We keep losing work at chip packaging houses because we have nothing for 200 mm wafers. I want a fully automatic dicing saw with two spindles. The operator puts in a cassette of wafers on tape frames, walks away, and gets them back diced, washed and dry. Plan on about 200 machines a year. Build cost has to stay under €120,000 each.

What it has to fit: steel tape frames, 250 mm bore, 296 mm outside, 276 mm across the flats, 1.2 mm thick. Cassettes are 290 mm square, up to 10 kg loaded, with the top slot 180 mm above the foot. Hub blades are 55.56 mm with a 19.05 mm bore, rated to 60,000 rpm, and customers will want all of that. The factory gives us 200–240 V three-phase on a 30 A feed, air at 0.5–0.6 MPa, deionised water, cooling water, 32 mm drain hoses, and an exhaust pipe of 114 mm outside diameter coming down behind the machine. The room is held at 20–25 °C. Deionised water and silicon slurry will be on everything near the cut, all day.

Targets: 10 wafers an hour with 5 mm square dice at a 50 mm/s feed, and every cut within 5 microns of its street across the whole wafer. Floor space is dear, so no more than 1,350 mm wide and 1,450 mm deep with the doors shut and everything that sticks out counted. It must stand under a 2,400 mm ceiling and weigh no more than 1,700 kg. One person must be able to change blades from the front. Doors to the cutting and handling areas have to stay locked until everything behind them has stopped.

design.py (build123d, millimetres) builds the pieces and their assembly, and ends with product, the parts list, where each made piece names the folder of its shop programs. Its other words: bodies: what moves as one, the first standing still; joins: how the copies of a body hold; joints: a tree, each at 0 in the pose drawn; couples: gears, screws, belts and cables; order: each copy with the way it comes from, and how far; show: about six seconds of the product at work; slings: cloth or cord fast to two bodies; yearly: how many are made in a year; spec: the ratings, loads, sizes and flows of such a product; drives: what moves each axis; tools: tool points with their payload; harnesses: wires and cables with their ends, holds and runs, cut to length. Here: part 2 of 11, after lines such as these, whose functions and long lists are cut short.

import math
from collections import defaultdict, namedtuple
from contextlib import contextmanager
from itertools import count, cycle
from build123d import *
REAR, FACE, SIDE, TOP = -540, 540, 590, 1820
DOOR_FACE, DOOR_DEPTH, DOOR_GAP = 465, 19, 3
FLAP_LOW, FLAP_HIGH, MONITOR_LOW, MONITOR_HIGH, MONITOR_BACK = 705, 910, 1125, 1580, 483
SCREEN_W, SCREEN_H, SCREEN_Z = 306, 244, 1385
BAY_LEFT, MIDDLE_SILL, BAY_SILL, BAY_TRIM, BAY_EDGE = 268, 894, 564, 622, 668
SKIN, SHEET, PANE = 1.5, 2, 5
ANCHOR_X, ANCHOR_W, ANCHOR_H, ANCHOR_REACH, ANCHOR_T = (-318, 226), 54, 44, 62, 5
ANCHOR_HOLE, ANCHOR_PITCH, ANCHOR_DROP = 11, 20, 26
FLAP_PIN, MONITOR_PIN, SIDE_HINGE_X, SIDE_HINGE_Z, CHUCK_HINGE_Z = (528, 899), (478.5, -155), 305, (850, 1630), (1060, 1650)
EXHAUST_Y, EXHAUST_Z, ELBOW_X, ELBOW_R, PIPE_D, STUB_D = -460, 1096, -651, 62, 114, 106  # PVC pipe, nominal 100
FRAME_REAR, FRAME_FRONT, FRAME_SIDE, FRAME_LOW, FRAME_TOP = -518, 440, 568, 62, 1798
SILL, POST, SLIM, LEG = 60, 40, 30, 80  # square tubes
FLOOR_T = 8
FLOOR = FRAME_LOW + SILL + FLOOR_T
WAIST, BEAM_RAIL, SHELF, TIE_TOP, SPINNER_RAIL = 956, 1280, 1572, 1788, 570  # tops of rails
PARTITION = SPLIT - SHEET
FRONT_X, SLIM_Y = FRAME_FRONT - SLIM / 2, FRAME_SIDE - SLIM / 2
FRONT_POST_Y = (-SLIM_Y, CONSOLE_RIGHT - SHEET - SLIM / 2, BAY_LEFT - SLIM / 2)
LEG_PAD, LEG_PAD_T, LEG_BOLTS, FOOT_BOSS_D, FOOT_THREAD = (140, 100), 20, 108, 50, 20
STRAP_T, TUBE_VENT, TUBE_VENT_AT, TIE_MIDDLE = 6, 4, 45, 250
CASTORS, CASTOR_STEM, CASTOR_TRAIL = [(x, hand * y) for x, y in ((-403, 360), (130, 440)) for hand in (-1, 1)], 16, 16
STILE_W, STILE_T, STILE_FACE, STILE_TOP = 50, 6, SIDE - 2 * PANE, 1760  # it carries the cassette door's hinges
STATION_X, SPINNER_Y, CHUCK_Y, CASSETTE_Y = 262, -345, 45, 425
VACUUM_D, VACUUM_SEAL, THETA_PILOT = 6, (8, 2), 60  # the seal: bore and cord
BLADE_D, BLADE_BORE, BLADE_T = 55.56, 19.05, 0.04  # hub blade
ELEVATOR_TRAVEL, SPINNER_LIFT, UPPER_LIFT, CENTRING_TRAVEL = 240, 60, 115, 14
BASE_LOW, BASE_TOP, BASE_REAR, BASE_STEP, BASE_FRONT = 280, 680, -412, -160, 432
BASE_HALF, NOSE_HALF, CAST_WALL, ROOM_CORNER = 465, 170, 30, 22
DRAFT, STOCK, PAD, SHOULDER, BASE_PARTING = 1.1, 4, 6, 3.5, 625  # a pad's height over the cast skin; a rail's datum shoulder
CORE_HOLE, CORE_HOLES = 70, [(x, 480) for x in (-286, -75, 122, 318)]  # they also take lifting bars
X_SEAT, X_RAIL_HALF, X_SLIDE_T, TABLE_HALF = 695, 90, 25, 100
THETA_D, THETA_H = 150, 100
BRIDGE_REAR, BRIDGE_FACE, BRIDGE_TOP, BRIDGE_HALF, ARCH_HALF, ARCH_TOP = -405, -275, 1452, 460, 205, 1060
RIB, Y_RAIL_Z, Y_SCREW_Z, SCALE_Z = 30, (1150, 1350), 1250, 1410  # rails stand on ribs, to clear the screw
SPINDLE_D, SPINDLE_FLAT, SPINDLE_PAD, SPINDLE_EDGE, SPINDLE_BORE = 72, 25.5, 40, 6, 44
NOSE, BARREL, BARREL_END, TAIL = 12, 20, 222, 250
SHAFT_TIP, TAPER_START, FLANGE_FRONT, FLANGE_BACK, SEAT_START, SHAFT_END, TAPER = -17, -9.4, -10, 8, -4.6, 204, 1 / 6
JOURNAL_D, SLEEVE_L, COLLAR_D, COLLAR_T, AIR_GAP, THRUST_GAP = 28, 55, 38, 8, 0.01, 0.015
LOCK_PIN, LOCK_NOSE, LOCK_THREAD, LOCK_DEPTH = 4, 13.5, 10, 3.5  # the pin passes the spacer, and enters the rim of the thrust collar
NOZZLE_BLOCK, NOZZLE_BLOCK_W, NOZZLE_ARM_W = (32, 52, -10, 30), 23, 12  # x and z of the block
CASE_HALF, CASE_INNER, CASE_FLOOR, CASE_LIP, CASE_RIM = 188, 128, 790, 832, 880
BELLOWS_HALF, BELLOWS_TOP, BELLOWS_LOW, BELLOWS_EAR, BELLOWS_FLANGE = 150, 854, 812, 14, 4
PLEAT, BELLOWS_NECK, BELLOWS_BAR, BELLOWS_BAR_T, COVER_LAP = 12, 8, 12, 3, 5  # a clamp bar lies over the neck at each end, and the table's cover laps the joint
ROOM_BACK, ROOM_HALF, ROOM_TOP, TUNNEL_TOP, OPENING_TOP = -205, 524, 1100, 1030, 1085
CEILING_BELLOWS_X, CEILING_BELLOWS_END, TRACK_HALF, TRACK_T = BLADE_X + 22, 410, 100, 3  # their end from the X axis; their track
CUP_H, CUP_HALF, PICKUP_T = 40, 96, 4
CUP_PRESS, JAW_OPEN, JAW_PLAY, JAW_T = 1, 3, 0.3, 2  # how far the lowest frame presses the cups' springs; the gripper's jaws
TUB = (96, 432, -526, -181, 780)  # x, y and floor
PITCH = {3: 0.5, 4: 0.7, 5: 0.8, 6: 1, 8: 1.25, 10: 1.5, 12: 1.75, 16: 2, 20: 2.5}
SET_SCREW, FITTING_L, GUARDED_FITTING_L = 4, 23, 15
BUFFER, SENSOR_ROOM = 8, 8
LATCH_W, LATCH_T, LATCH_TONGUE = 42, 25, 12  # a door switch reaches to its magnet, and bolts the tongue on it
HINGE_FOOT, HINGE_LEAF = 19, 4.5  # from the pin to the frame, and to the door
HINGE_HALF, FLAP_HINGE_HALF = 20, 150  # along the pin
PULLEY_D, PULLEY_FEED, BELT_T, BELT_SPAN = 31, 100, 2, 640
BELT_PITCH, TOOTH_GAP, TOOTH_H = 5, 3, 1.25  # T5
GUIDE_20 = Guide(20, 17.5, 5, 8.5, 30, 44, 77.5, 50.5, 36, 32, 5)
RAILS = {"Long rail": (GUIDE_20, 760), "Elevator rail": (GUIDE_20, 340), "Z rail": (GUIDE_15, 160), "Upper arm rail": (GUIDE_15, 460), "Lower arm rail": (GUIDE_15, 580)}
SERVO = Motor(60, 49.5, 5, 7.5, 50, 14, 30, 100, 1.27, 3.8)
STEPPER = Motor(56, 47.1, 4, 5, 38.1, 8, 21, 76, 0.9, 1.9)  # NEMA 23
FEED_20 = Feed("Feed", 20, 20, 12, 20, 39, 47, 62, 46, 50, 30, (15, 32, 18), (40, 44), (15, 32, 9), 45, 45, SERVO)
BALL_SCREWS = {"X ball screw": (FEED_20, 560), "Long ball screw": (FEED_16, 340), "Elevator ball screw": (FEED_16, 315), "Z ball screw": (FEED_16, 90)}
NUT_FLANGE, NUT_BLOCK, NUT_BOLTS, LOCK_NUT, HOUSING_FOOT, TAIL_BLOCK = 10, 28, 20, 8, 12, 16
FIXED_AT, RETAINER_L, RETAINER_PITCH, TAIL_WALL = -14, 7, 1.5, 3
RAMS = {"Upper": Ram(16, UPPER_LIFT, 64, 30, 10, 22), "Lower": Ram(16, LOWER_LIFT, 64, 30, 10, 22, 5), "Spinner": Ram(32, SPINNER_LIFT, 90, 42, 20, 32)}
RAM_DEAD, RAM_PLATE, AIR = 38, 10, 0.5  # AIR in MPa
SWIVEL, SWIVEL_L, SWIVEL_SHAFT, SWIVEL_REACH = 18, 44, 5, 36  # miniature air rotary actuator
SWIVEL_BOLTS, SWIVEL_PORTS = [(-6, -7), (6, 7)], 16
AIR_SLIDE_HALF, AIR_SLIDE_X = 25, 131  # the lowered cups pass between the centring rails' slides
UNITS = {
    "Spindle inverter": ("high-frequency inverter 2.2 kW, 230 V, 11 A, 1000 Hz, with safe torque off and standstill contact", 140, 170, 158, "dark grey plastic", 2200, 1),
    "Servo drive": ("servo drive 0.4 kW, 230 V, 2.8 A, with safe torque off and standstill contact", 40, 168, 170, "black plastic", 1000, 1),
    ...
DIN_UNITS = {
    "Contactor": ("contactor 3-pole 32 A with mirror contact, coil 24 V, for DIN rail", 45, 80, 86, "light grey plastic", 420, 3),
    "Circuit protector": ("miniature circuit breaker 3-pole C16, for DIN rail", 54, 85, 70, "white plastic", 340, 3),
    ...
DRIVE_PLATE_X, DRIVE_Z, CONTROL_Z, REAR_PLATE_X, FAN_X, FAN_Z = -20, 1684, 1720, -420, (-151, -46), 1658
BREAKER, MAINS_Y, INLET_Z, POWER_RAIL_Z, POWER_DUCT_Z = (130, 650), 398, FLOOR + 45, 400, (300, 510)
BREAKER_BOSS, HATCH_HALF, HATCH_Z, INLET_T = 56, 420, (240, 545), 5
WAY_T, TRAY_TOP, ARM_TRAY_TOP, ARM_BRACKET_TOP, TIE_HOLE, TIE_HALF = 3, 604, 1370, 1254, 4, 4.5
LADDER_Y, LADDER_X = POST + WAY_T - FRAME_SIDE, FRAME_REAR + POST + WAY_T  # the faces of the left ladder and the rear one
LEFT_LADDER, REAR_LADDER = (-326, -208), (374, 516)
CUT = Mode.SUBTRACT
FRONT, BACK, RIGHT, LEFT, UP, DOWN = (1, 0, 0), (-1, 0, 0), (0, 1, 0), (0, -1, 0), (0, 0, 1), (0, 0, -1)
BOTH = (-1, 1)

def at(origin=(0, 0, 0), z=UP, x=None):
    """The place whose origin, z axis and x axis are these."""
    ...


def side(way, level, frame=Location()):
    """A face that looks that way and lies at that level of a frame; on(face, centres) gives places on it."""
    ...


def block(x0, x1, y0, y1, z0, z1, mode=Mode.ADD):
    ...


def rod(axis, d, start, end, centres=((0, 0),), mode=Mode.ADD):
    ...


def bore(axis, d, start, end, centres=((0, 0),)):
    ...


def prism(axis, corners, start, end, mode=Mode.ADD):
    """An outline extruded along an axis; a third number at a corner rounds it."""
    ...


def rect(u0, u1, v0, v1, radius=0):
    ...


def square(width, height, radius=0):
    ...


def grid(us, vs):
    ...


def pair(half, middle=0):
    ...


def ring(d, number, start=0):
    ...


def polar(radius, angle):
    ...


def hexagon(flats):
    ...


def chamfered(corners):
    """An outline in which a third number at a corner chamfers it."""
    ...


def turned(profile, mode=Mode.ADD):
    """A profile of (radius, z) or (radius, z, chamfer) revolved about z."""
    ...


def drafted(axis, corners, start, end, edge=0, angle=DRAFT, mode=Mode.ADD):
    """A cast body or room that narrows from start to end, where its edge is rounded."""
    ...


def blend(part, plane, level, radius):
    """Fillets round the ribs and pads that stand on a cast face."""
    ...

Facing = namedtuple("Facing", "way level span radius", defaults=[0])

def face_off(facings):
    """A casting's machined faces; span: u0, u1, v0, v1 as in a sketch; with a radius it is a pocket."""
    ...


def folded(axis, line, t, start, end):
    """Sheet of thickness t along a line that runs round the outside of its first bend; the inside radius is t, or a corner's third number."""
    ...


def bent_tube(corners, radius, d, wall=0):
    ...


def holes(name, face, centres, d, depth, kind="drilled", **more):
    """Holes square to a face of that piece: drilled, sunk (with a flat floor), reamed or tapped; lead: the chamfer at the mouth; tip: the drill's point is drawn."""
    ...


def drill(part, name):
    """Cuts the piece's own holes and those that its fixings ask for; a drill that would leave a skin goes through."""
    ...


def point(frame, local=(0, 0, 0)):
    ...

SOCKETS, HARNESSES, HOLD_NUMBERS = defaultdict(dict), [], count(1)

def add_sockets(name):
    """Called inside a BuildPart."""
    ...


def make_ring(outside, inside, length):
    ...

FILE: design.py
def make_stop_pin():
    with BuildPart() as part:
        turned([(0, -8), (2.5, -8), (2.5, 0), (6, 0), (6, 24, 1), (0, 24)])
        prism("z", hexagon(4), 20, 24, CUT)
    return part.part


def rail_section(guide, play=0):
    w, waist, h = guide.size / 2 + play, 0.365 * guide.size + play, guide.rail_h
    half = [(w, 0), (w, 0.45 * h), (waist, 0.58 * h), (waist, 0.68 * h), (w, 0.8 * h), (w, h + play)]
    return half + [(-y, z) for y, z in half[::-1]]


def make_rail(name):
    guide, length = RAILS[name]
    with BuildPart() as part:
        prism("x", rail_section(guide), *pair(length / 2))
        drill(part, name)
    return part.part


def grease_nipple(place, d):
    """Called inside a BuildPart; d: its ball head."""
    with BuildPart(mode=Mode.PRIVATE) as nipple:
        prism("z", hexagon(d + 1), -1, 0.4 * d)
        turned([(0.1 * d, 0), (0.3 * d, 0), (0.3 * d, 0.7 * d), (d / 2, 0.9 * d), (d / 2, 1.1 * d), (0.3 * d, 1.3 * d), (0.1 * d, 1.3 * d)])
    add(place * nipple.part)


def make_guide_block(guide):
    with BuildPart() as part:
        block(*pair(guide.steel / 2), *pair(guide.width / 2), 4.5, guide.height)
        block(*pair(guide.length / 2), *pair(guide.width / 2 - 0.5), 4.5, guide.height - 1)  # end caps and wipers
        prism("x", rail_section(guide, 0.15), *pair(guide.length), CUT)
        grease_nipple(at((guide.length / 2, 0, (guide.rail_h + guide.height - 1) / 2), FRONT), 0.3 * guide.size)
        drill(part, f"Guide block {guide.size}")
    return part.part


def journal_length(feed):
    return feed.fixed[2] + LOCK_NUT + 1 - FIXED_AT


def retainer_d(feed):
    return feed.fixed[1] + 4


def motor_face(feed):
    return -(journal_length(feed) + feed.end_l + 4 + feed.motor.reach)


def make_ball_screw(name):
    feed, length = BALL_SCREWS[name]
    with BuildPart() as part:
        rod("z", feed.d, FIXED_AT, length)
        rod("z", feed.fixed[0], -journal_length(feed), 0)
        rod("z", feed.end, -journal_length(feed) - feed.end_l, 0)
        rod("z", feed.tail[0] + 0.01, length, length + feed.tail[2] + 3)
    return part.part


def make_ball_nut(feed):
    with BuildPart() as part:
        rod("z", feed.flange, -NUT_FLANGE, 0)
        block(*pair(feed.flange), *pair(feed.flat / 2), -NUT_FLANGE, 0, Mode.INTERSECT)
        rod("z", feed.nut_d, 0, feed.nut_l - NUT_FLANGE)
        bore("z", feed.d + 0.4, -NUT_FLANGE, feed.nut_l)
        grease_nipple(at((feed.flange / 2, 0, -NUT_FLANGE / 2), FRONT), 0.3 * feed.d)
        drill(part, f"{feed.name} ball nut")
    return part.part


def make_lock_nut(feed):
    with BuildPart() as part:
        d = feed.fixed[0]
        prism("z", hexagon(d + 7), 0, LOCK_NUT - 1)
        rod("z", d + 5, 0, LOCK_NUT)
        bore("z", d, 0, LOCK_NUT)
    return part.part


def make_buffer(feed):
    return make_ring(feed.nut_d - 1, feed.d + 2, BUFFER)


def make_bearing_inner(inside, outside, width, share=0.32):
    return make_ring(inside + share * (outside - inside), inside, width)


def make_bearing_outer(inside, outside, width, share=0.32):
    return make_ring(outside, inside + share * (outside - inside) + 0.1, width)


def make_coupling(feed):
    d, length = feed.coupling
    with BuildPart() as part:
        rod("z", d - 7, *pair(length / 2))
        for s in BOTH:
            rod("z", d, s * 5, s * length / 2)  # clamp hubs, each with its slit and the socket of its screw
            block(-0.4, 0.4, 0, d, s * 7, s * length / 2, CUT)
            prism("x", [(y + 0.34 * d, z + s * (length / 4 + 3.5)) for y, z in hexagon(d / 10)], d / 5, d, CUT)
        for z in (-3, 0, 3):
            rod("z", d - 1, *pair(0.8, z))  # bellows
        bore("z", feed.end, 0, length)
        bore("z", feed.motor.shaft, -length, 0)
    return part.part


def make_motor(name, motor, brake=0, hollow=False):
    length = motor.length + brake
    with BuildPart() as part:
        prism("z", square(motor.square, motor.square, 3), -length, 0)
        for x, y in grid(pair(motor.bolts / 2 + 5), pair(motor.bolts / 2 + 5)):
            prism("z", rect(*pair(10, x), *pair(10, y), 5), -length, -motor.flange, CUT)  # room for the screws
        rod("z", motor.spigot - 0.04, 0, 2)
        block(-16, 16, 0, motor.square / 2 + 4, 6 - motor.length, 22 - motor.length)
        add_sockets(name)
        bore("z", motor.shaft + 0.2, -length if hollow else -0.8 * motor.length, 2)
        drill(part, name)
    return part.part


def make_motor_shaft(motor):
    with BuildPart() as part:
        rod("z", motor.shaft, -0.75 * motor.length, motor.reach)
        chamfer(part.edges().sort_by(Axis.Z)[-1], 0.5)
    return part.part


def make_hollow_shaft():
    with BuildPart() as part:
        turned([(2, -SERVO.length - 6), (SERVO.shaft / 2, -SERVO.length - 6), (SERVO.shaft / 2, SERVO.reach, 0.5), (2, SERVO.reach)])
    return part.part


def make_spin_motor():
    """Its rear cover holds the rotary seal and the vacuum port."""
    back = -SERVO.length
    with BuildPart() as part:
        add(make_motor("Spin motor", SERVO, hollow=True))
        turned([(7.1, back), (14, back), (14, back - 14, 1), (4.8, back - 14), (4.8, back - 26), (2, back - 26), (2, back - 14), (1.25, back - 14), (1.25, back - 6.1), (7.1, back - 6.1)])
    return part.part


def make_shaft_lock():
    """Its head turns on the body, and carries the barb and the switch."""
    with BuildPart() as part:
        turned([(0, -LOCK_NOSE), (4, -LOCK_NOSE, 0.5), (4, -LOCK_THREAD), (5, -LOCK_THREAD), (5, 0), (0, 0)])
        prism("z", hexagon(12), 0, 4)
        prism("z", square(10, 10, 1.5), 4, 20)
        bore("z", LOCK_PIN + 0.05, -LOCK_NOSE, 0)
        add_sockets("Shaft lock")
    return part.part


def make_lock_pin():
    with BuildPart() as part:
        tip = (COLLAR_D - SPINDLE_D) / 2 + 1
        turned([(0, tip), (LOCK_PIN / 2, tip, 0.5), (LOCK_PIN / 2, -0.1), (0, -0.1)])
    return part.part


def make_spindle_socket():
    with BuildPart() as part:
        turned([(0, -8), (6, -8), (6, 14, 0.5), (4.2, 14), (4.2, 6), (0, 6)])
        prism("z", hexagon(15), 0, 3.5)
        rod("z", 1.5, 6, 13, ring(4.6, 4, 45))
    return part.part


def make_brush_holder():
    with BuildPart() as part:
        nose = SHAFT_END + 2 - TAIL
        turned([(2.55, nose), (3.3, nose), (3.3, -12), (4, -12), (4, 0), (5.5, 0), (5.5, 7, 0.5), (0, 7), (0, 4), (2.55, 4)])
        block(-2.4, 2.4, -0.4, 0.4, 7, 14)  # tab for the earth lead
    return part.part


def make_carbon_brush():
    with BuildPart() as part:
        rod("z", 5, SHAFT_END - TAIL, -4)
        turned(rect(1.9, 2.3, -4, 4, 0.1))  # its spring
    return part.part


def make_theta_motor():
    with BuildPart() as part:
        rod("z", THETA_D, 0, THETA_H - 4)
        chamfer(part.edges().sort_by(Axis.Z)[-1], 3)
        bore("z", 110.2, 30, THETA_H)
        rod("z", THETA_PILOT - 0.04, -2, 0)
        bore("z", 35, -2, 30)
        block(-28, 8, -THETA_D / 2 - 3, -60, 6, 24)  # where its leads come out
        add_sockets("Theta motor")
        drill(part, "Theta motor")
    return part.part


def make_theta_rotor():
    with BuildPart() as part:
        rod("z", 110, 30.1, THETA_H)
        bore("z", 35, 0, THETA_H)
        bore("z", THETA_PILOT, THETA_H - 3, THETA_H)
        drill(part, "Theta rotor")
    return part.part


def make_cylinder(name):
    ram = RAMS[name]
    with BuildPart() as part:
        prism("z", square(ram.width, ram.depth, 2), -ram.stroke - RAM_DEAD, 0)
        bore("z", ram.guide + 0.1, -ram.stroke - 22, 0, grid((-ram.spread, 0, ram.spread), [0]))
        add_sockets(f"{name} cylinder")
        drill(part, f"{name} cylinder")
    return part.part


def make_ram(name):
    ram = RAMS[name]
    with BuildPart() as part:
        prism("z", square(ram.width - 2, ram.depth - 2, 2), ram.gap, ram.gap + RAM_PLATE)
        rod("z", ram.guide, -ram.stroke - 21, ram.gap, grid((-ram.spread, 0, ram.spread), [0]))
        drill(part, f"{name} ram")
    return part.part


def make_rotary_actuator(name):
    with BuildPart() as part:
        prism("y", square(SWIVEL, SWIVEL, 1), *pair(SWIVEL_L / 2))
        bore("y", SWIVEL_SHAFT + 0.1, *pair(SWIVEL_L))
        add_sockets(name)
        if not SOCKETS[name]:
            bore("z", 2.5, -SWIVEL / 2, -4, grid([0], pair(SWIVEL_PORTS)))  # ports with seals in its foot
        drill(part, name)
    return part.part


def make_rotary_actuator_shaft():
    with BuildPart() as part:
        rod("y", SWIVEL_SHAFT, *pair(SWIVEL_REACH))
    return part.part


def make_air_slide():
    with BuildPart() as part:
        block(*pair(AIR_SLIDE_HALF), -13, 13, 0, 8)
        block(*pair(AIR_SLIDE_HALF), -4, 4, 8, 11)
        add_sockets("Air slide")
        drill(part, "Air slide")
    return part.part


def make_air_slide_table():
    with BuildPart() as part:
        block(-AIR_SLIDE_HALF, AIR_SLIDE_HALF - CENTRING_TRAVEL, -13, 13, 8.5, 14)
        block(*pair(AIR_SLIDE_HALF), -4.1, 4.1, 8, 11.1, CUT)
        drill(part, "Air slide table")
    return part.part


def make_gripper():
    with BuildPart() as part:
        block(-12, 12, -11, 11, FIXED_JAW - JAW_T, 0)
        prism("x", chamfered([(11, FIXED_JAW - JAW_T), (23, FIXED_JAW - JAW_T), (23, FIXED_JAW, 1.2), (11, FIXED_JAW)]), -12, 12)  # fixed jaw
        block(-5.1, 5.1, 3, 11, FIXED_JAW + 1, FIXED_JAW + 18, CUT)
        add_sockets("Gripper")
        drill(part, "Gripper")
    return part.part


def make_gripper_jaw():
    low = FIXED_JAW + JAW_OPEN
    with BuildPart() as part:
        block(-5, 5, 3.1, 12, low + 1, low + 14)
        prism("x", chamfered([(11.2, low), (23, low, 1.2), (23, low + 3), (11.2, low + 3)]), -12, 12)
    return part.part


def make_vacuum_cup():
    with BuildPart() as part:
        turned([(0, -PICKUP_T), (2.5, -PICKUP_T), (2.5, 0), (5, 0), (5, 12), (3.5, 12), (3.5, 26), (5, 26), (5, 32), (3, 35), (7, CUP_H), (6, CUP_H), (1, 35), (1, 6), (0, 6)])
        rod("x", 2.5, 3, 11, [(0, 8)])  # barb for tube 4
        bore("x", 1.5, 0, 11, [(0, 8)])
    return part.part


def make_cup_manifold():
    with BuildPart() as part:
        turned([(0, -PICKUP_T), (2.5, -PICKUP_T), (2.5, 0), (7, 0), (7, 14, 1), (0, 14)])
        for radius, reach, mode in ((1.25, 13, Mode.ADD), (0.75, 14, CUT)):
            with Locations(*[at((0, 0, 8), (*polar(1, angle), 0), UP) for angle in (45, 135, 180, 225, 315)]):
                Cylinder(radius, reach, align=(Align.CENTER, Align.CENTER, Align.MIN), mode=mode)
        bore("z", 8, 5, 11)
    return part.part


def make_pulley(bore_d):
    with BuildPart() as part:
        rod("z", 22, 1, 8)
        rod("z", PULLEY_D + 5, 8, 22)
        turned([(PULLEY_D / 2, 9), (PULLEY_D, 9), (PULLEY_D, 21), (PULLEY_D / 2, 21)], CUT)
        with BuildSketch(Plane.XY.offset(9)), PolarLocations(PULLEY_D / 2 - TOOTH_H / 2, PULLEY_FEED // BELT_PITCH):
            Trapezoid(TOOTH_GAP, TOOTH_H, 65, rotation=90)
        extrude(amount=12, mode=CUT)
        bore("z", bore_d, 0, 22)
        if bore_d == STEPPER.shaft:
            drill(part, "Belt pulley")
    return part.part


def make_idler_stud():
    with BuildPart() as part:
        turned([(0, 0), (6, 0), (6, 22.2), (8, 22.2), (8, 25), (0, 25)])
        drill(part, "Idler stud")
    return part.part


def make_arm_belt():
    with BuildPart() as part:
        with BuildSketch(Plane.XY.offset(10)):
            with Locations((BELT_SPAN / 2, 0)):
                SlotCenterToCenter(BELT_SPAN, PULLEY_D + 2 * BELT_T)
                SlotCenterToCenter(BELT_SPAN, PULLEY_D, mode=CUT)  # at the roots of its teeth
        extrude(amount=10)
    return part.part


def make_linear_scale():
    with BuildPart() as part:
        block(0, 18, -182, 182, 0, 28)
        block(0, 10, -198, 198, 4, 24)
        drill(part, "Linear scale")
    return part.part


def make_scale_head():
    with BuildPart() as part:
        block(2, GUIDE_20.height, -28, 28, -17, -1)
        block(7, 11, -15, 15, -1, -0.1)
        add_sockets("Scale head")
        drill(part, "Scale head")
    return part.part


def pleats(section, length, folds, neck=0):
    """A concertina along x between two flanges; section(inset, wall) gives its outline; with a neck it begins and ends in a valley."""
    step = (length - 2 * (BELLOWS_FLANGE + neck)) / (2 * folds)
    creases = [(BELLOWS_FLANGE + neck + k * step, PLEAT * ((k + bool(neck)) % 2)) for k in range(2 * folds + 1)]
    creases = [(BELLOWS_FLANGE, PLEAT), *creases, (length - BELLOWS_FLANGE, PLEAT)] if neck else creases
    add(Solid.make_loft([Wire.make_polygon([(x, *p) for p in section(inset, 3)]) for x, inset in creases], ruled=True))
    return [x for x, _ in creases]


def arch(half, height, wall):
    """The section of a bellows: a roof with a skirt down each side."""
    return [(-half, 0), (-half, height), (half, height), (half, 0), (half - wall, 0), (half - wall, height - wall), (wall - half, height - wall), (wall - half, 0)]


def make_x_bellows(name, length):
    height = BELLOWS_TOP - BELLOWS_LOW
    with BuildPart() as part:
        creases = pleats(lambda inset, wall: arch(BELLOWS_HALF - inset, height - inset, wall), length, 20, BELLOWS_NECK)
        for x in creases[5:-2:4]:  # a stiffener in every second valley
            block(*pair(0.4, x), *pair(BELLOWS_HALF - PLEAT - 1), CASE_LIP + 0.1 - BELLOWS_LOW, height - PLEAT - 1)
        for x in (0, length - BELLOWS_FLANGE):
            prism("x", arch(BELLOWS_HALF, height, 18), x, x + BELLOWS_FLANGE)
            block(x, x + BELLOWS_FLANGE, *pair(BELLOWS_HALF + BELLOWS_EAR), height - 18, height + SHEET)
        drill(part, name)
    return part.part


def make_ceiling_bellows(name, length):
    """Its skirts glide on the ceiling's track, and close every pleat."""
    with BuildPart() as part:
        pleats(lambda inset, wall: arch(TRACK_HALF - inset, 20 - inset, wall), length, 16)
        for x in (0, length - BELLOWS_FLANGE):
            block(x, x + BELLOWS_FLANGE, *pair(TRACK_HALF), TRACK_T, 18 + BELLOWS_EAR)
        drill(part, name)
    return part.part


# ---------------------------------------------------------------- bought: cutting, optics, fittings

def make_hub_blade():
    with BuildPart() as part:
        turned([(BLADE_BORE / 2, 0), (BLADE_D / 2, 0), (BLADE_D / 2, -BLADE_T), (27, -BLADE_T), (26.5, -0.8), (16, -5), (BLADE_BORE / 2, -5)])
    return part.part


def make_microscope():
    with BuildPart() as part:
        prism("z", square(50, 50, 3), 170, 280)
        block(-15, 15, -15, 15, 280, 325)  # camera
        rod("z", 30, 0, 170)
        rod("z", 34, 0, 22)  # ring light and air hood
        bore("z", 20, 0, 6)
        add_sockets("Microscope")
        drill(part, "Microscope")
    return part.part


def make_breakage_sensor():
    """It lies on the nozzle block's cheek, and swings off the blade with it; x runs from the spindle's axis, z from the blade's plane."""
    cheek, (back, front, *_) = NOZZLE_BLOCK_W / 2, NOZZLE_BLOCK
    with BuildPart() as part:
        prism("z", rect(back - 5.5, front + 9, -9, 9, 1), cheek, cheek + 5)
        block(back - 5.5, back - 1.5, -3, 3, -6, cheek)
        for z in pair(4.5):
            block(back - 13.5, back - 5.5, -3, 3, *pair(1.5, z))  # emitter and receiver
        block(front, front + 9, -9, 9, cheek - 5, cheek + 5)  # its lip squares it to the block
        rod("x", 9, front + 9, front + 15, [(0, cheek)])  # setting knob
        for y in pair(9):
            rod("y", 6, *pair(1, y), [(front + 5, cheek)])  # the lead leaves by the upper gland
        drill(part, "Breakage sensor")
    return part.part


HEIGHT_OUTLET, HEIGHT_PORTS = 53, {"water": 62, "air": 70, "water on": 78, "air on": 86}  # ports that aren't used are plugged
HEIGHT_BOSS = (58, 90)


def make_height_sensor():
    with BuildPart() as part:
        block(-10, HEIGHT_BOSS[1] + 3, -10, 10, 0, 4)
        block(-10, 10, -10, 10, 0, 53.5)
        block(-10, 10, -2.5, 2.5, 45, 54, CUT)
        rod("z", 6, -8, 0, [(HEIGHT_OUTLET, 0)])  # its cable's elbow, which turns
        prism("z", rect(*HEIGHT_BOSS, -3, 3, 1), -10, 0)
        for y in pair(1.8):  # a water jet rinses the windows, and an air jet dries them
            bent_tube([(18, y, 2), (18, y, 49), (11, y, 49)], 4, 3, 0.9)
        drill(part, "Height sensor")
    return part.part


def make_tube_fitting(tube):
    r = tube / 2
    with BuildPart() as part:
        turned([(1.25, -4), (2.5, -4), (2.5, 0), (r + 2.5, 0), (r + 2.5, 20), (r + 1, 20), (r + 1, 21.5), (r + 2.8, 21.5), (r + 2.8, FITTING_L), (r, FITTING_L), (r, 10), (1.25, 10)])
    return part.part


def make_silencer():
    with BuildPart() as part:
        turned([(1.25, -4), (2.5, -4), (2.5, 0), (3.5, 0), (3, 14, 0.5), (0, 14), (0, 12), (1.25, 12)])
        prism("z", hexagon(8), 0, 3)
        bore("z", 2.5, -4, 12)
    return part.part


def make_guarded_fitting():
    with BuildPart() as part:
        turned([(1.25, -4), (2.5, -4), (2.5, 0), (4.5, 0), (4.5, GUARDED_FITTING_L), (2, GUARDED_FITTING_L), (2, 5), (1.25, 5)])
        for z in range(2, GUARDED_FITTING_L, 3):
            rod("z", 12, *pair(0.6, z))  # coils of the kink guard
        bore("z", 4, 1, GUARDED_FITTING_L)
    return part.part


def make_panel_part(head_d, head_h, barrel, depth, key=False):
    """Lamp, button, key switch, union or gland that a nut holds in a panel whose face is z = 0."""
    with BuildPart() as part:
        rod("z", head_d, 0, head_h)
        chamfer(part.edges().sort_by(Axis.Z)[-1], 1)
        rod("z", barrel, -depth, 0)
        if key:
            prism("x", rect(-10, 10, head_h - 1, head_h + 22, 5), -1, 1)
    return part.part


def make_inlet_union():
    with BuildPart() as part:
        prism("z", hexagon(21), 0, 5)
        rod("z", 16, -22, 16)
        bore("z", 10, 0, 16)
        bore("z", 6, -22, 0)
    return part.part


def make_inlet_valve():
    with BuildPart() as part:
        prism("z", hexagon(27), 0, 16)
        turned([(0, -22), (8, -22), (8, 16), (15, 16), (15, 44, 1), (8, 44), (8, 56), (0, 56)])
        bore("z", 10, 40, 56)
        bore("z", 6, -22, 40)
        add_sockets("Inlet valve")
    return part.part


def make_leak_sensor():
    with BuildPart() as part:
        turned([(0, 0), (12, 0), (12, 11, 2), (0, 11)])
        add_sockets("Leak sensor")
    return part.part


def make_cassette_sensor():
    """Its nose looks through the partition, behind which it lies."""
    with BuildPart() as part:
        prism("z", square(16, 16, 2), 0, 14)
        turned([(0, -SHEET - 2), (5.5, -SHEET - 2), (6.4, -SHEET), (5.95, -SHEET), (5.95, 0), (0, 0)])
        add_sockets("Cassette sensor")
    return part.part


def make_frame_sensor():
    """It looks up between the cassette and the rails, and sees a film frame that lies across both."""
    with BuildPart() as part:
        rod("z", 5, -4, 0)
        prism("z", hexagon(10), 0, 3)
        prism("z", square(12, 14, 2), 3, 38)
        rod("y", 8, 7, 8, [(0, 32)])  # lens
        add_sockets("Frame sensor")
    return part.part


def make_stop_switch():
    with BuildPart() as part:
        add(make_panel_part(70, 3, 22, 48))
        rod("z", 29, 3, 11)
        bore("z", 16, -10, 11)
        bore("z", 18, -10, -7)
    return part.part


def make_stop_button():
    with BuildPart() as part:
        rod("z", 40, 16, 30)
        fillet(part.edges().sort_by(Axis.Z)[-1], 7)
        rod("z", 16, -10, 16)
        rod("z", 18, -10, -7)
    return part.part


def make_handle(name, span, stand, d):
    with BuildPart() as part:
        bent_tube([(-span / 2, 0, 0), (-span / 2, 0, stand), (span / 2, 0, stand), (span / 2, 0, 0)], 18, d)
        drill(part, name)
    return part.part


def knuckles(half=HINGE_HALF):
    for s in BOTH:
        rod("z", 8, s * (half - 10), s * half)
    rod("z", 4, -half, half)


def make_hinge_foot(name, half=HINGE_HALF):
    with BuildPart() as part:
        block(-HINGE_FOOT, 2 - HINGE_FOOT, -1.5, 25, *pair(half + 11))
        block(-HINGE_FOOT, 0, -1.5, 1.5, -half, half)
        block(-5, 0, -2, 2, *pair(half - 10), CUT)
        knuckles(half)
        drill(part, name)
    return part.part


def make_hinge_plate():
    with BuildPart() as part:
        block(1.5, HINGE_LEAF, -30, 0, -20, 20)
        block(0, 5, -5, 0, -10, 10, CUT)
        knuckles()
        drill(part, "Hinge plate")
    return part.part


def make_hinge_leaf(name, half=HINGE_HALF):
    with BuildPart() as part:
        block(1.5, HINGE_LEAF, 5, 30, -half, half)
        block(1.5, HINGE_LEAF, 0, 5, *pair(half - 10.1))
        rod("z", 8, *pair(half - 10.1))
        bore("z", 4.1, *pair(half - 10))
        drill(part, name)
    return part.part


def make_door_lock():
    with BuildPart() as part:
        turned([(4.05, -16), (8, -16), (8, 0), (10, 0), (9, 2.5), (4.05, 2.5)])
    return part.part


def make_door_lock_cam():
    with BuildPart() as part:
        rod("z", 8, -17, 2.5)
        prism("z", rect(-6, 22, -6, 6, 3), -19, -17)
        block(-3, 3, -0.7, 0.7, -3, 3, CUT)  # keyway
    return part.part


def make_door_catch():
    with BuildPart() as part:
        turned([(0, -6), (2, -6), (2, 0), (5, 0), (5, 16), (8, 16), (8, DOOR_FACE - SKIN - FRAME_FRONT), (0, DOOR_FACE - SKIN - FRAME_FRONT)])
    return part.part


def make_door_switch():
    """Round its bolt, which a spring shoots and the solenoid under it draws; the tongue comes in from either side."""
    with BuildPart() as part:
        prism("z", rect(*pair(LATCH_W / 2), -65, 25, 2), 0, LATCH_T)
        for s in BOTH:
            block(s * (LATCH_W / 2 - LATCH_TONGUE - 2), s * LATCH_W, -3, 3, 0, LATCH_T, CUT)
        add_sockets("Door switch")
        drill(part, "Door switch")
    return part.part


def make_door_magnet():
    with BuildPart() as part:
        prism("z", square(14, 50, 2), 0, 10)
        prism("y", [(-6, 10), (6, 10), (6, 10 + LATCH_TONGUE, 3), (-6, 10 + LATCH_TONGUE, 3)], -1.5, 1.5)
        bore("y", 6, -1.5, 1.5, [(0, 10 + LATCH_TONGUE / 2)])
        drill(part, "Door magnet")
    return part.part


def make_touch_screen():
    with BuildPart() as part:
        block(MONITOR_BACK + SHEET - FACE, -SHEET, *pair(SCREEN_W / 2 + 18), *pair(SCREEN_H / 2 + 18))
        block(-SHEET, -0.5, *pair(SCREEN_W / 2 - 0.5), *pair(SCREEN_H / 2 - 0.5))
        drill(part, "Touch screen")
    return part.part


def make_stylus_holder():
    with BuildPart() as part:
        block(0, 12, -6, 6, -25, 25)
        rod("z", 8, -68, 68, [(7, 0)])
    return part.part


def make_tower_body():
    with BuildPart() as part:
        rod("z", 46, 0, 180)
        rod("z", 16, -14, 0)  # its threaded neck
        add_sockets("Tower body")
    return part.part


def make_tower_lens():
    with BuildPart() as part:
        rod("z", 46, 0, 48)
        chamfer(part.edges().filter_by(GeomType.CIRCLE), 1)
    return part.part


def make_flowmeter(name):
    with BuildPart() as part:
        block(-11, 11, -55, 55, 0, 26)
        block(-8, 8, -24, 42, 8, 26, CUT)
        rod("y", 13, -24, 42, [(0, 18)])  # its sight tube
        for k, y in enumerate(range(-18, 37, 6)):  # the scale
            block(*pair(1.5 if k % 3 else 3), *pair(0.25, y), 23.5, 26, CUT)
        add_sockets(name)
        drill(part, name)
    return part.part


def make_flowmeter_knob():
    with BuildPart() as part:
        rod("z", 8, 26, 31, [(0, -39)])
        rod("z", 17, 31, 42, [(0, -39)])
        chamfer(part.edges().sort_by(Axis.Z)[-1], 1.5)
    return part.part


def make_console_flowmeter():
    with BuildPart() as part:
        add([make_flowmeter("Console flowmeter"), make_flowmeter_knob()])
    return part.part


def make_data_port(height, mouths):
    with BuildPart() as part:
        block(-9, 9, *pair(height / 2), 0, 1.5)
        block(-8, 8, *pair(height / 2 - 2), -18, 0)
        prism("y", [(-8.5, -SKIN), (8.5, -SKIN), (8, -5), (-8, -5)], -4, 4)  # catches
        for low, high in mouths:
            block(-6, 6, low, high, -10, 1.5, CUT)
    return part.part


def make_cable_clip():
    with BuildPart() as part:
        block(-11, 0, -8, 8, -10, 10)
        prism("z", rect(-8.6, -2.9, -2.85, 2.85, 2.5), -10, 10, CUT)
    return part.part


def make_hose(stub, ends, corners, radius):
    """A hose that is clamped on a stub at each end."""
    d = STUBS[stub][0]
    with BuildPart() as part:
        bent_tube([point(ends[0]), *corners, point(ends[1])], radius, d + 6, 3)
        for end in ends:
            with BuildSketch(Plane(end).offset(6)) as band:
                Circle(d / 2 + 4)
                with Locations((0, d / 2 + 5)):
                    Rectangle(10, 5)
                Circle(d / 2 + 2, mode=CUT)
            extrude(band.sketch, 12)
    return part.part

def make_drain_hose():
    """From the spinner's tub along the floor to the rear outlet."""
    ends = at((*TUB_DRAIN, TUB[4] - 12), DOWN), at((BASE_REAR - 30, 0, INLET_Z), FRONT)
    return make_hose("Drain stub", ends, [(*TUB_DRAIN, INLET_Z), (0, TUB_DRAIN[1], INLET_Z), (-200, 0, INLET_Z)], 130)


def make_mist_hose():
    """From the spinner's tub, to which it drains, under the cutting room and up to the exhaust box."""
    ends = at((TUB[0] - 8, MIST_Y, MIST_LOW), BACK), at((BASE_REAR + 8, MIST_Y, MIST_HIGH), FRONT)
    return make_hose("Mist stub", ends, [(ROOM_BACK - 15, MIST_Y, MIST_LOW), (ROOM_BACK - 115, MIST_Y, MIST_HIGH)], 100)


def make_exhaust_elbow():
    """Round the crossing of its two axes."""
    with BuildPart() as part:
        bent_tube([(REAR - 4 - ELBOW_X, 0, 0), (0, 0, 0), (0, 0, ELBOW_R + 4)], ELBOW_R, PIPE_D, (PIPE_D - STUB_D) / 2 - 0.1)
        low, high = ELBOW_R + 1, ELBOW_R + 56
        turned([(55, low), (62, low), (62, high - 15), (63.5, high - 14), (63.5, high - 11), (62, high - 10), (62, high - 6), (65, high - 5), (65, high), (57.2, high), (57.2, low + 4), (55, low + 4)])
        bore("z", 26, -PIPE_D, -30, [(48, 0)])
        with BuildSketch(Plane.YZ.offset(REAR - 32 - ELBOW_X)):  # lip seal
            Circle(STUB_D / 2 + 1)
            Circle(STUB_D / 2, mode=CUT)
        extrude(amount=5)
        drill(part, "Exhaust elbow")
    return part.part


VALVE_BALL, VALVE_BALL_D = -58, 28


def make_drain_valve():
    with BuildPart() as part:
        turned([(8, 5), (12.95, 5), (12.95, -24), (17, -24), (17, -40), (19, -44), (19, -72), (17, -76), (17, -96), (13, -98), (13, -104), (15, -104), (15, -116), (8, -116)])
        rod("x", 16, -25.7, -12, [(0, VALVE_BALL)])
        bore("x", 8.2, -26, 0, [(0, VALVE_BALL)])
        with Locations((0, 0, VALVE_BALL)):
            Sphere(VALVE_BALL_D / 2 + 0.15, mode=CUT)
    return part.part


def make_drain_valve_handle():
    """With its stem and ball, shut."""
    with BuildPart() as part:
        with Locations((0, 0, VALVE_BALL)):
            Sphere(VALVE_BALL_D / 2, rotation=(90, 0, 0))
        rod("x", 8, -26, 0, [(0, VALVE_BALL)])
        bore("y", 16, *pair(VALVE_BALL_D), [(0, VALVE_BALL)])
        rod("x", 22, -40, -26, [(0, VALVE_BALL)])
        prism("x", rect(-30, 30, *pair(6, VALVE_BALL), 5), -46, -34)
    return part.part


def make_levelling_foot():
    with BuildPart() as part:
        turned([(0, -50), (10, -50), (10, FRAME_LOW - 18), (40, FRAME_LOW - 8), (40, FRAME_LOW), (0, FRAME_LOW)])
        prism("z", hexagon(24), FRAME_LOW - 30, FRAME_LOW - 16)
        prism("z", hexagon(30), 0, 18)  # its lock nut
    return part.part


def make_castor():
    with BuildPart() as part:
        rod("y", 75, -20, 20, [(CASTOR_TRAIL, 79)])  # wheel
        fillet(part.edges().filter_by(GeomType.CIRCLE), 4)
        rod("z", CASTOR_STEM, -26, 0)
        prism("z", hexagon(46), 0, 6)
        rod("z", 66, 6, 26)
        for s in BOTH:
            prism("y", [(-20, 24), (20, 24), (CASTOR_TRAIL + 14, 90, 8), (CASTOR_TRAIL - 14, 90, 8)], s * 21, s * 26)
        rod("y", 12, -26, 26, [(CASTOR_TRAIL, 79)])
    return part.part


def make_fan():
    with BuildPart() as part:
        prism("z", square(80, 80, 5), 0, 25)
        bore("z", 76, 0, 25)
        rod("z", 32, 0, 24)
        with Locations((0, 0, 12)), PolarLocations(26, 7):
            Box(26, 20, 1.5, rotation=(40, 0, 0))
        add_sockets("Fan")
        drill(part, "Fan")
    return part.part


def seams(width, number, height, level):
    """Between the poles, stations or fins of a unit."""
    for k in range(1, number):
        block(*pair(0.5, width * (k / number - 0.5)), *pair(height / 2), level - 1, level, CUT)


def ear_hole(name):
    """From a unit's middle; a manifold's ears reach past its fittings."""
    return UNITS[name][2] / 2 + (14 if UNITS[name][0].startswith("manifold") else 6)


def make_unit(name):
    _, w, h, d, *_, stations = UNITS[name]
    with BuildPart() as part:
        prism("z", square(w, h, 2), 0, d)
        block(*pair(w / 2 - 2), *pair(ear_hole(name) + 6), 0, 3)  # mounting ears
        seams(w, stations, h, d)
        if name == "Main breaker":
            panel = REAR_PLATE_X - SHEET - REAR
            rod("z", BREAKER_BOSS, d - 1, panel + 4)  # its handle's drum fills the hole in the rear panel
            prism("z", square(14, BREAKER_BOSS - 4, 5), panel + 4, panel + 22)
        add_sockets(name)
        drill(part, name)
    return part.part


def make_din_unit(name):
    _, w, h, d, *_, poles = DIN_UNITS[name]
    with BuildPart() as part:
        block(*pair(w / 2), *pair(h / 2), 4, 0.7 * d)
        block(*pair(w / 2), -22, 22, 10, d)
        prism("x", [(-17.6, 4), (-17, 6.4), (-17.6, 6.4), (-17.6, 7.5), (17.6, 7.5), (17.6, 6.4), (17, 6.4), (17.6, 4)], *pair(w), CUT)  # EN 60715 rail 35 x 7.5
        seams(w, poles, h, d)
        add_sockets(name)
    return part.part


def make_din_rail(name, length):
    with BuildPart() as part:
        folded("x", [(-17.5, 7.5), (-12.5, 7.5), (-12.5, 1), (12.5, 1), (12.5, 7.5), (17.5, 7.5)], 1, *pair(length / 2))
        drill(part, name)
    return part.part


REGULATORS = {"Air regulator": pair(26), "Water regulator": (0,)}  # the middles of their bodies


def make_regulator(name):
    bodies = REGULATORS[name]
    with BuildPart() as part:
        block(*pair(bodies[-1] + 58), -12, 12, 0, 3)
        block(*pair(bodies[-1] + 26), -22, 22, 0, 62)
        block(*pair(bodies[-1] + 44), -12, 12, 24, 46)  # elbows
        rod("y", 46, -115, -22, grid(bodies, [35]))  # bowls
        rod("y", 38, 22, 70, [(bodies[0], 35)])  # knob
        rod("z", 40, 62, 78, [(bodies[0], 0)])  # gauge
        if name == "Air regulator":
            block(bodies[-1] + 26, bodies[-1] + 44, -12, 12, 46, 62)  # the dump valve's solenoid
        add_sockets(name)
        drill(part, name)
    return part.part


def make_air_reservoir():
    with BuildPart() as part:
        rod("x", 150, -160, 160, [(0, 90)])
        fillet(part.edges().filter_by(GeomType.CIRCLE), 45)
        for x in pair(80):
            block(*pair(15, x), -40, 40, 0, 40)
            block(*pair(15, x), -95, 95, 0, 4)
        add_sockets("Air reservoir")
        drill(part, "Air reservoir")
    return part.part


# ---------------------------------------------------------------- frame

TUBES = {  # size, wall, length
    "Base sill": (SILL, 4, FRAME_FRONT - FRAME_REAR),
    "Base beam": (SILL, 4, 2 * (FRAME_SIDE - SILL)),
    "Base leg": (LEG, 4, BASE_LOW - LEG_PAD_T - FLOOR),
    "Post": (POST, 3, FRAME_TOP - POST - FLOOR),
    "Top rail": (POST, 3, PARTITION - FRAME_REAR),
    "Rear cross rail": (POST, 3, 2 * (FRAME_SIDE - POST)),
    "Middle cross rail": (POST, 3, 2 * (FRAME_SIDE - POST)),
    "Window post": (SLIM, 2, TIE_TOP - FLOOR),
    "Console post": (SLIM, 2, TIE_TOP - FLOOR),
    "Door post": (SLIM, 2, TIE_TOP - FLOOR),
    "Bay post": (SLIM, 2, BAY_EDGE - SKIN - FLOOR),
    "Side tie": (SLIM, 2, FRAME_FRONT - SLIM - PARTITION),
    "Top tie": (SLIM, 2, FRAME_FRONT - SLIM - PARTITION),
    "Spinner rail": (SLIM, 2, FRONT_POST_Y[1] - FRONT_POST_Y[0] - SLIM),
    "Bay rail": (SLIM, 2, SLIM_Y - FRONT_POST_Y[2] - SLIM),
}


def make_tube(name):
    size, wall, length = TUBES[name]
    with BuildPart() as part:
        with BuildSketch():
            RectangleRounded(size, size, 1.5 * wall)
            RectangleRounded(size - 2 * wall, size - 2 * wall, 0.5 * wall, mode=CUT)
        extrude(amount=length)
        if name not in ("Base sill", "Top rail", "Window post", "Console post", "Door post", "Bay post"):
            holes(name, side(LEFT, -size / 2), [(0, TUBE_VENT_AT)], TUBE_VENT, wall)  # vents a tube that welding closes
        drill(part, name)
    return part.part


def make_floor_plate():
    with BuildPart() as part:
        block(FRAME_REAR, FRAME_FRONT, *pair(FRAME_SIDE), FLOOR - FLOOR_T, FLOOR)
        drill(part, "Floor plate")
    return part.part


def make_leg_pad():
    with BuildPart() as part:
        prism("z", square(*LEG_PAD), -LEG_PAD_T, 0)
        drill(part, "Leg pad")
    return part.part


def make_foot_boss():
    with BuildPart() as part:
        turned([(0, 0), (FOOT_BOSS_D / 2, 0, 1), (FOOT_BOSS_D / 2, SILL, 1), (0, SILL)])
        holes("Foot boss", side(DOWN, 0), [(0, 0)], FOOT_THREAD, SILL, "tapped", thread=SILL, pitch=PITCH[FOOT_THREAD])
        drill(part, "Foot boss")
    return part.part


def make_waist_strap():
    with BuildPart() as part:
        block(FRAME_REAR + POST, PARTITION - POST, *pair(POST / 2), -STRAP_T, 0)
        drill(part, "Waist strap")
    return part.part


def make_hinge_stile():
    """Its foot is welded under the bay's tie, and its head is screwed to the cassette hood."""
    foot = BAY_EDGE - SKIN - SLIM - STILE_T
    with BuildPart() as part:
        folded("x", [(FRAME_SIDE - SLIM, foot), (STILE_FACE, foot), (STILE_FACE, STILE_TOP)], STILE_T, SIDE_HINGE_X - 1 - STILE_W, SIDE_HINGE_X - 1)
        drill(part, "Hinge stile")
    return part.part


def make_anchor_tab():
    """Round the middle of its outer top edge."""
    with BuildPart() as part:
        folded("x", [(0, -ANCHOR_H), (0, 0), (ANCHOR_REACH, 0)], ANCHOR_T, *pair(ANCHOR_W / 2))
        fillet(part.edges().filter_by(Axis.Y).group_by(Axis.Z)[0], 4)
        bore("y", ANCHOR_HOLE, 0, ANCHOR_T, grid(pair(ANCHOR_PITCH / 2), [-ANCHOR_DROP]))
    return part.part


TRAY_ARM, TRAY_CROSSING, TRAY_TONGUE, TRAY_STAY = -428, (-140, 0), -178, -475  # edges of its arm beside the base, its crossing, its tongue and its stay
TRAY_WINDOWS = ((-295, -235, -520, -485), (-95, -58, -228, -182), (-40, 30, -158, -138))  # to the ladder, the elevator and the X chain


def make_service_tray():
    """Cables lie on it and hoses hang under it; its tongue carries the X chain."""
    left, edge, front = LADDER_Y - WAY_T, CHUCK_Y - NOSE_HALF - 1, FRAME_FRONT - SLIM
    rear, (astern, ahead), root = REAR_PLATE_X + SHEET, TRAY_CROSSING, TRAY_TONGUE - 12
    with BuildPart() as part:
        prism("z", [(rear, left), (PARTITION, left), (PARTITION, TRAY_STAY, 5), (ahead, TRAY_STAY, 10), (ahead, root, 10), (TUB[0] - 11, root, 5), (TUB[0] - 1, TRAY_TONGUE, 5), (front, TRAY_TONGUE),
                    (front, edge), (astern + 35, edge, 5), (astern, edge - 35, 5), (astern, TRAY_ARM, 10), (rear, TRAY_ARM, 5)], TRAY_TOP - WAY_T, TRAY_TOP)
        for window in TRAY_WINDOWS:
            prism("z", rect(*window, 9), TRAY_TOP - WAY_T, TRAY_TOP, CUT)
        drill(part, "Service tray")
    return part.part


LADDER_RUNGS = (720, *range(980, 1481, 125))


def make_ladder(name, axis, face, span, low, high):
    with BuildPart() as part:
        prism(axis, rect(*span, low, high), face - WAY_T, face)
        for below, above in zip(LADDER_RUNGS[1:], LADDER_RUNGS[2:]):
            prism(axis, rect(span[0] + 20, span[1] - 20, below + 25, above - 25, 15), face - WAY_T, face, CUT)
        drill(part, name)
    return part.part


def make_left_ladder():
    return make_ladder("Left ladder", "y", LADDER_Y, LEFT_LADDER, TRAY_TOP, FRAME_TOP - 8)


def make_rear_ladder():
    return make_ladder("Rear ladder", "x", LADDER_X, REAR_LADDER, WAIST - POST + 6, SHELF - 6)


# ---------------------------------------------------------------- base, bridge and slides

BASE_SKIN, TROUGH = BASE_TOP - PAD, X_SEAT + GUIDE_20.height - FEED_20.rise - FEED_20.low
BASE_ROOMS = [(x0, x1, *pair(NOSE_HALF - 40), TROUGH - CAST_WALL) for x0, x1 in ((BASE_REAR + CAST_WALL, -190), (-160, 10), (40, 205), (235, BASE_FRONT - CAST_WALL))]
BASE_ROOMS += [(BASE_REAR + CAST_WALL, BASE_STEP - CAST_WALL, *sorted((s * y0, s * y1)), BASE_TOP - 40) for s in BOTH for y0, y1 in ((160, 340), (385, BASE_HALF - CAST_WALL))]
BASE_FACINGS = [
    Facing(DOWN, BASE_LOW, (BASE_REAR - 20, BASE_FRONT + 20, *pair(BASE_HALF + 20))),
    *[Facing(UP, BASE_TOP, (BASE_REAR - 20, BASE_STEP, *sorted((s * 180, s * 480)))) for s in BOTH],  # under the bridge
    Facing(UP, X_SEAT + SHOULDER, (BASE_REAR, BASE_FRONT, -140, 140)),
    Facing(UP, X_SEAT, (BASE_REAR, BASE_FRONT, -X_RAIL_HALF - GUIDE_20.size / 2, 140)),  # the left rail is the master
    Facing(UP, TROUGH, (-290, -170, -48, 48), 11),
    Facing(UP, TROUGH, (335, 402, -48, 48), 11),
    *[Facing(way, x, (*pair(CASE_HALF + 12), BASE_PARTING - 10, X_SEAT + 20)) for way, x in ((FRONT, BASE_FRONT), (BACK, BASE_REAR))],
]


def base_pattern():
    """The outside of the base as cast."""
    with BuildPart() as part:
        half = [(BASE_REAR - STOCK, BASE_HALF, 24), (BASE_STEP, BASE_HALF, 24), (BASE_STEP, NOSE_HALF, 40), (BASE_FRONT + STOCK, NOSE_HALF, 14)]
        for end, edge in ((BASE_LOW - STOCK, 0), (BASE_SKIN, 4)):
            drafted("z", half + [(x, -y, r) for x, y, r in half[::-1]], BASE_PARTING, end, edge)
        for s in BOTH:
            drafted("z", rect(-372, 406, *pair(20, s * X_RAIL_HALF), 8), BASE_SKIN, X_SEAT + SHOULDER + STOCK, angle=3)
            drafted("z", rect(BRIDGE_REAR + 4, BRIDGE_FACE + 60, s * (ARCH_HALF + 4), s * (BRIDGE_HALF - 10), 14), BASE_SKIN, BASE_TOP + STOCK, angle=3)
        blend(part, Plane.XY, BASE_SKIN, 5)
        drafted("z", rect(BASE_REAR - 40, BASE_FRONT - 18, -58, 58, 16), BASE_TOP, TROUGH + STOCK, 6, 3, CUT)
    return part.part


def base_casting():
    with BuildPart() as part:
        add(base_pattern())
        for *span, roof in BASE_ROOMS:
            drafted("z", rect(*span, ROOM_CORNER), BASE_LOW - STOCK, roof, 10, mode=CUT)
        bore("y", CORE_HOLE, *pair(BASE_HALF), CORE_HOLES)
    return part.part


def make_base():
    with BuildPart() as part:
        add(base_casting())
        face_off(BASE_FACINGS)
        drill(part, "Base")
    return part.part


BRIDGE_SKIN, BRIDGE_TOE, BRIDGE_SEAT = BRIDGE_FACE - PAD, BRIDGE_FACE + 60, BASE_TOP + CAST_WALL
BRIDGE_BOLTS = [s * y for s in BOTH for y in (270, 395)]
BRIDGE_LEG, BRIDGE_BEAM = (ARCH_HALF + CAST_WALL, BRIDGE_HALF - CAST_WALL), (ARCH_TOP + CAST_WALL, BRIDGE_TOP - CAST_WALL)
BRIDGE_ROOMS = [rect(s * y0, s * y1, *span, ROOM_CORNER) for s in BOTH for (y0, y1), span in ((BRIDGE_LEG, (BRIDGE_SEAT + STOCK, ARCH_TOP)), (BRIDGE_LEG, BRIDGE_BEAM), ((12, ARCH_HALF), BRIDGE_BEAM))]
BRIDGE_FACINGS = [
    Facing(DOWN, BASE_TOP, (BRIDGE_REAR - 20, BRIDGE_TOE + 20, *pair(BRIDGE_HALF + 20))),
    Facing(FRONT, BRIDGE_FACE + RIB + SHOULDER, (*pair(BRIDGE_HALF), ARCH_TOP, BRIDGE_TOP + 20)),
    Facing(FRONT, BRIDGE_FACE + RIB, (*pair(BRIDGE_HALF), Y_RAIL_Z[0] - GUIDE_20.size / 2, BRIDGE_TOP + 20)),  # the lower rail is the master
    Facing(FRONT, BRIDGE_FACE, (*pair(BRIDGE_HALF + 20), *pair(60, Y_SCREW_Z))),
    *[Facing(way, x, (*pair(22, y), BRIDGE_SEAT, BRIDGE_SEAT + 44), 11) for way, x in ((FRONT, BRIDGE_FACE + 20), (BACK, BRIDGE_REAR + 60)) for y in BRIDGE_BOLTS],  # under the screws' heads
]


def bridge_pattern():
    with BuildPart() as part:
        sole = BASE_TOP - 2 * STOCK
        half = [(ARCH_HALF, ARCH_TOP, 25), (ARCH_HALF, sole, 7), (BRIDGE_HALF, sole, 7), (BRIDGE_HALF, BRIDGE_TOP, 20)]
        drafted("x", half + [(-y, z, r) for y, z, r in half[::-1]], BRIDGE_REAR, BRIDGE_TOE)
        prism("y", [(BRIDGE_SKIN, TOP), (BRIDGE_SKIN, BRIDGE_SEAT + STOCK + 2, 12), (BRIDGE_TOE, BRIDGE_SEAT + STOCK), (BRIDGE_TOE, TOP)], *pair(SIDE), CUT)
        for z in (*Y_RAIL_Z, SCALE_Z + 14):
            drafted("x", rect(-404, 404, *pair(17, z), 8), BRIDGE_SKIN, BRIDGE_FACE + RIB + SHOULDER + STOCK, angle=2)
        drafted("x", rect(*pair(BRIDGE_HALF - 9), *pair(46, Y_SCREW_Z), 8), BRIDGE_SKIN, BRIDGE_FACE + STOCK, angle=3)
        blend(part, Plane.YZ, BRIDGE_SKIN, 5)
    return part.part


def bridge_casting():
    with BuildPart() as part:
        add(bridge_pattern())
        for room in BRIDGE_ROOMS:
            drafted("x", room, BRIDGE_REAR, BRIDGE_SKIN - CAST_WALL, 10, 2, CUT)
    return part.part


def make_bridge():
    with BuildPart() as part:
        add(bridge_casting())
        face_off(BRIDGE_FACINGS)
        holes("Bridge", side(UP, BRIDGE_TOP), grid([BRIDGE_SKIN - 30], pair(ARCH_HALF + CAST_WALL / 2)), 20, 45, "tapped", thread=38, pitch=PITCH[20])  # for eye bolts
        drill(part, "Bridge")
    return part.part


def make_motor_housing(feed):
    name, half, far, (_, outside, width) = f"{feed.name} motor housing", feed.motor.square / 2 + 1, motor_face(feed), feed.fixed
    near, seat = side(UP, -2), width - FIXED_AT - 2
    with BuildPart() as part:
        block(-half, half, -feed.low, half, far, -2)
        block(*pair(half + 13), -feed.low, HOUSING_FOOT - feed.low, far, -2)
        prism("y", rect(-9, 9, far + 8, -journal_length(feed), 6), feed.motor.spigot / 2 - 4, half, CUT)  # for the coupling's key
        holes(name, near, [(0, 0)], retainer_d(feed), RETAINER_L + 4.5, "tapped", thread=RETAINER_L + 2, pitch=RETAINER_PITCH)
        holes(name, near, [(0, 0)], outside, seat, "reamed")
        holes(name, near, [(0, 0)], outside - 4, seat + 5, "sunk")
        holes(name, side(DOWN, far), [(0, 0)], feed.motor.spigot, -far - seat - 6, "reamed", lead=0.5)
        drill(part, name)
    return part.part


def make_retainer(feed):
    """It clamps the outer rings of the fixed pair against the housing's shoulder."""
    name, rim, nose = f"{feed.name} retainer", retainer_d(feed) / 2, feed.fixed[1] / 2 - 0.25
    with BuildPart() as part:
        turned([(feed.d / 2 + 1, -2), (rim, -2, 1), (rim, -2 - RETAINER_L, 1), (nose, -2 - RETAINER_L), (nose, FIXED_AT, 0.3), (nose - 2, FIXED_AT), (nose - 2, FIXED_AT + 2), (feed.d / 2 + 1, FIXED_AT + 2)])
        holes(name, side(UP, -2), grid(pair(rim - 4), [0]), 3, 4)  # for the pin spanner
        drill(part, name)
    return part.part


def make_nut_block(feed):
    with BuildPart() as part:
        block(*pair(feed.flange / 2), SENSOR_ROOM - feed.low, feed.rise, 0, NUT_BLOCK)
        holes(f"{feed.name} nut block", side(DOWN, 0), [(0, 0)], feed.nut_d + 0.5, NUT_BLOCK, "sunk", lead=0.5)  # the nut finds its place before it is tightened
        drill(part, f"{feed.name} nut block")
    return part.part


def make_tail_block(feed):
    name, half, back = f"{feed.name} tail block", feed.tail[1] / 2 + 6, TAIL_BLOCK - TAIL_WALL
    with BuildPart() as part:
        block(-half, half, -feed.low, half, -TAIL_WALL, back)
        block(*pair(half + 12), -feed.low, HOUSING_FOOT - feed.low, -TAIL_WALL, back)
        holes(name, side(UP, back), [(0, 0)], feed.tail[1], back + 0.5, "reamed", lead=0.5)  # the outer ring floats as the screw warms
        holes(name, side(UP, back), [(0, 0)], feed.d + 2, TAIL_BLOCK)
        drill(part, name)
    return part.part


# The table's pieces stand round its axis.
X_SLIDE_TOP = X_SEAT + GUIDE_20.height + X_SLIDE_T
TABLE_COVER = BELLOWS_TOP + 2 * SHEET
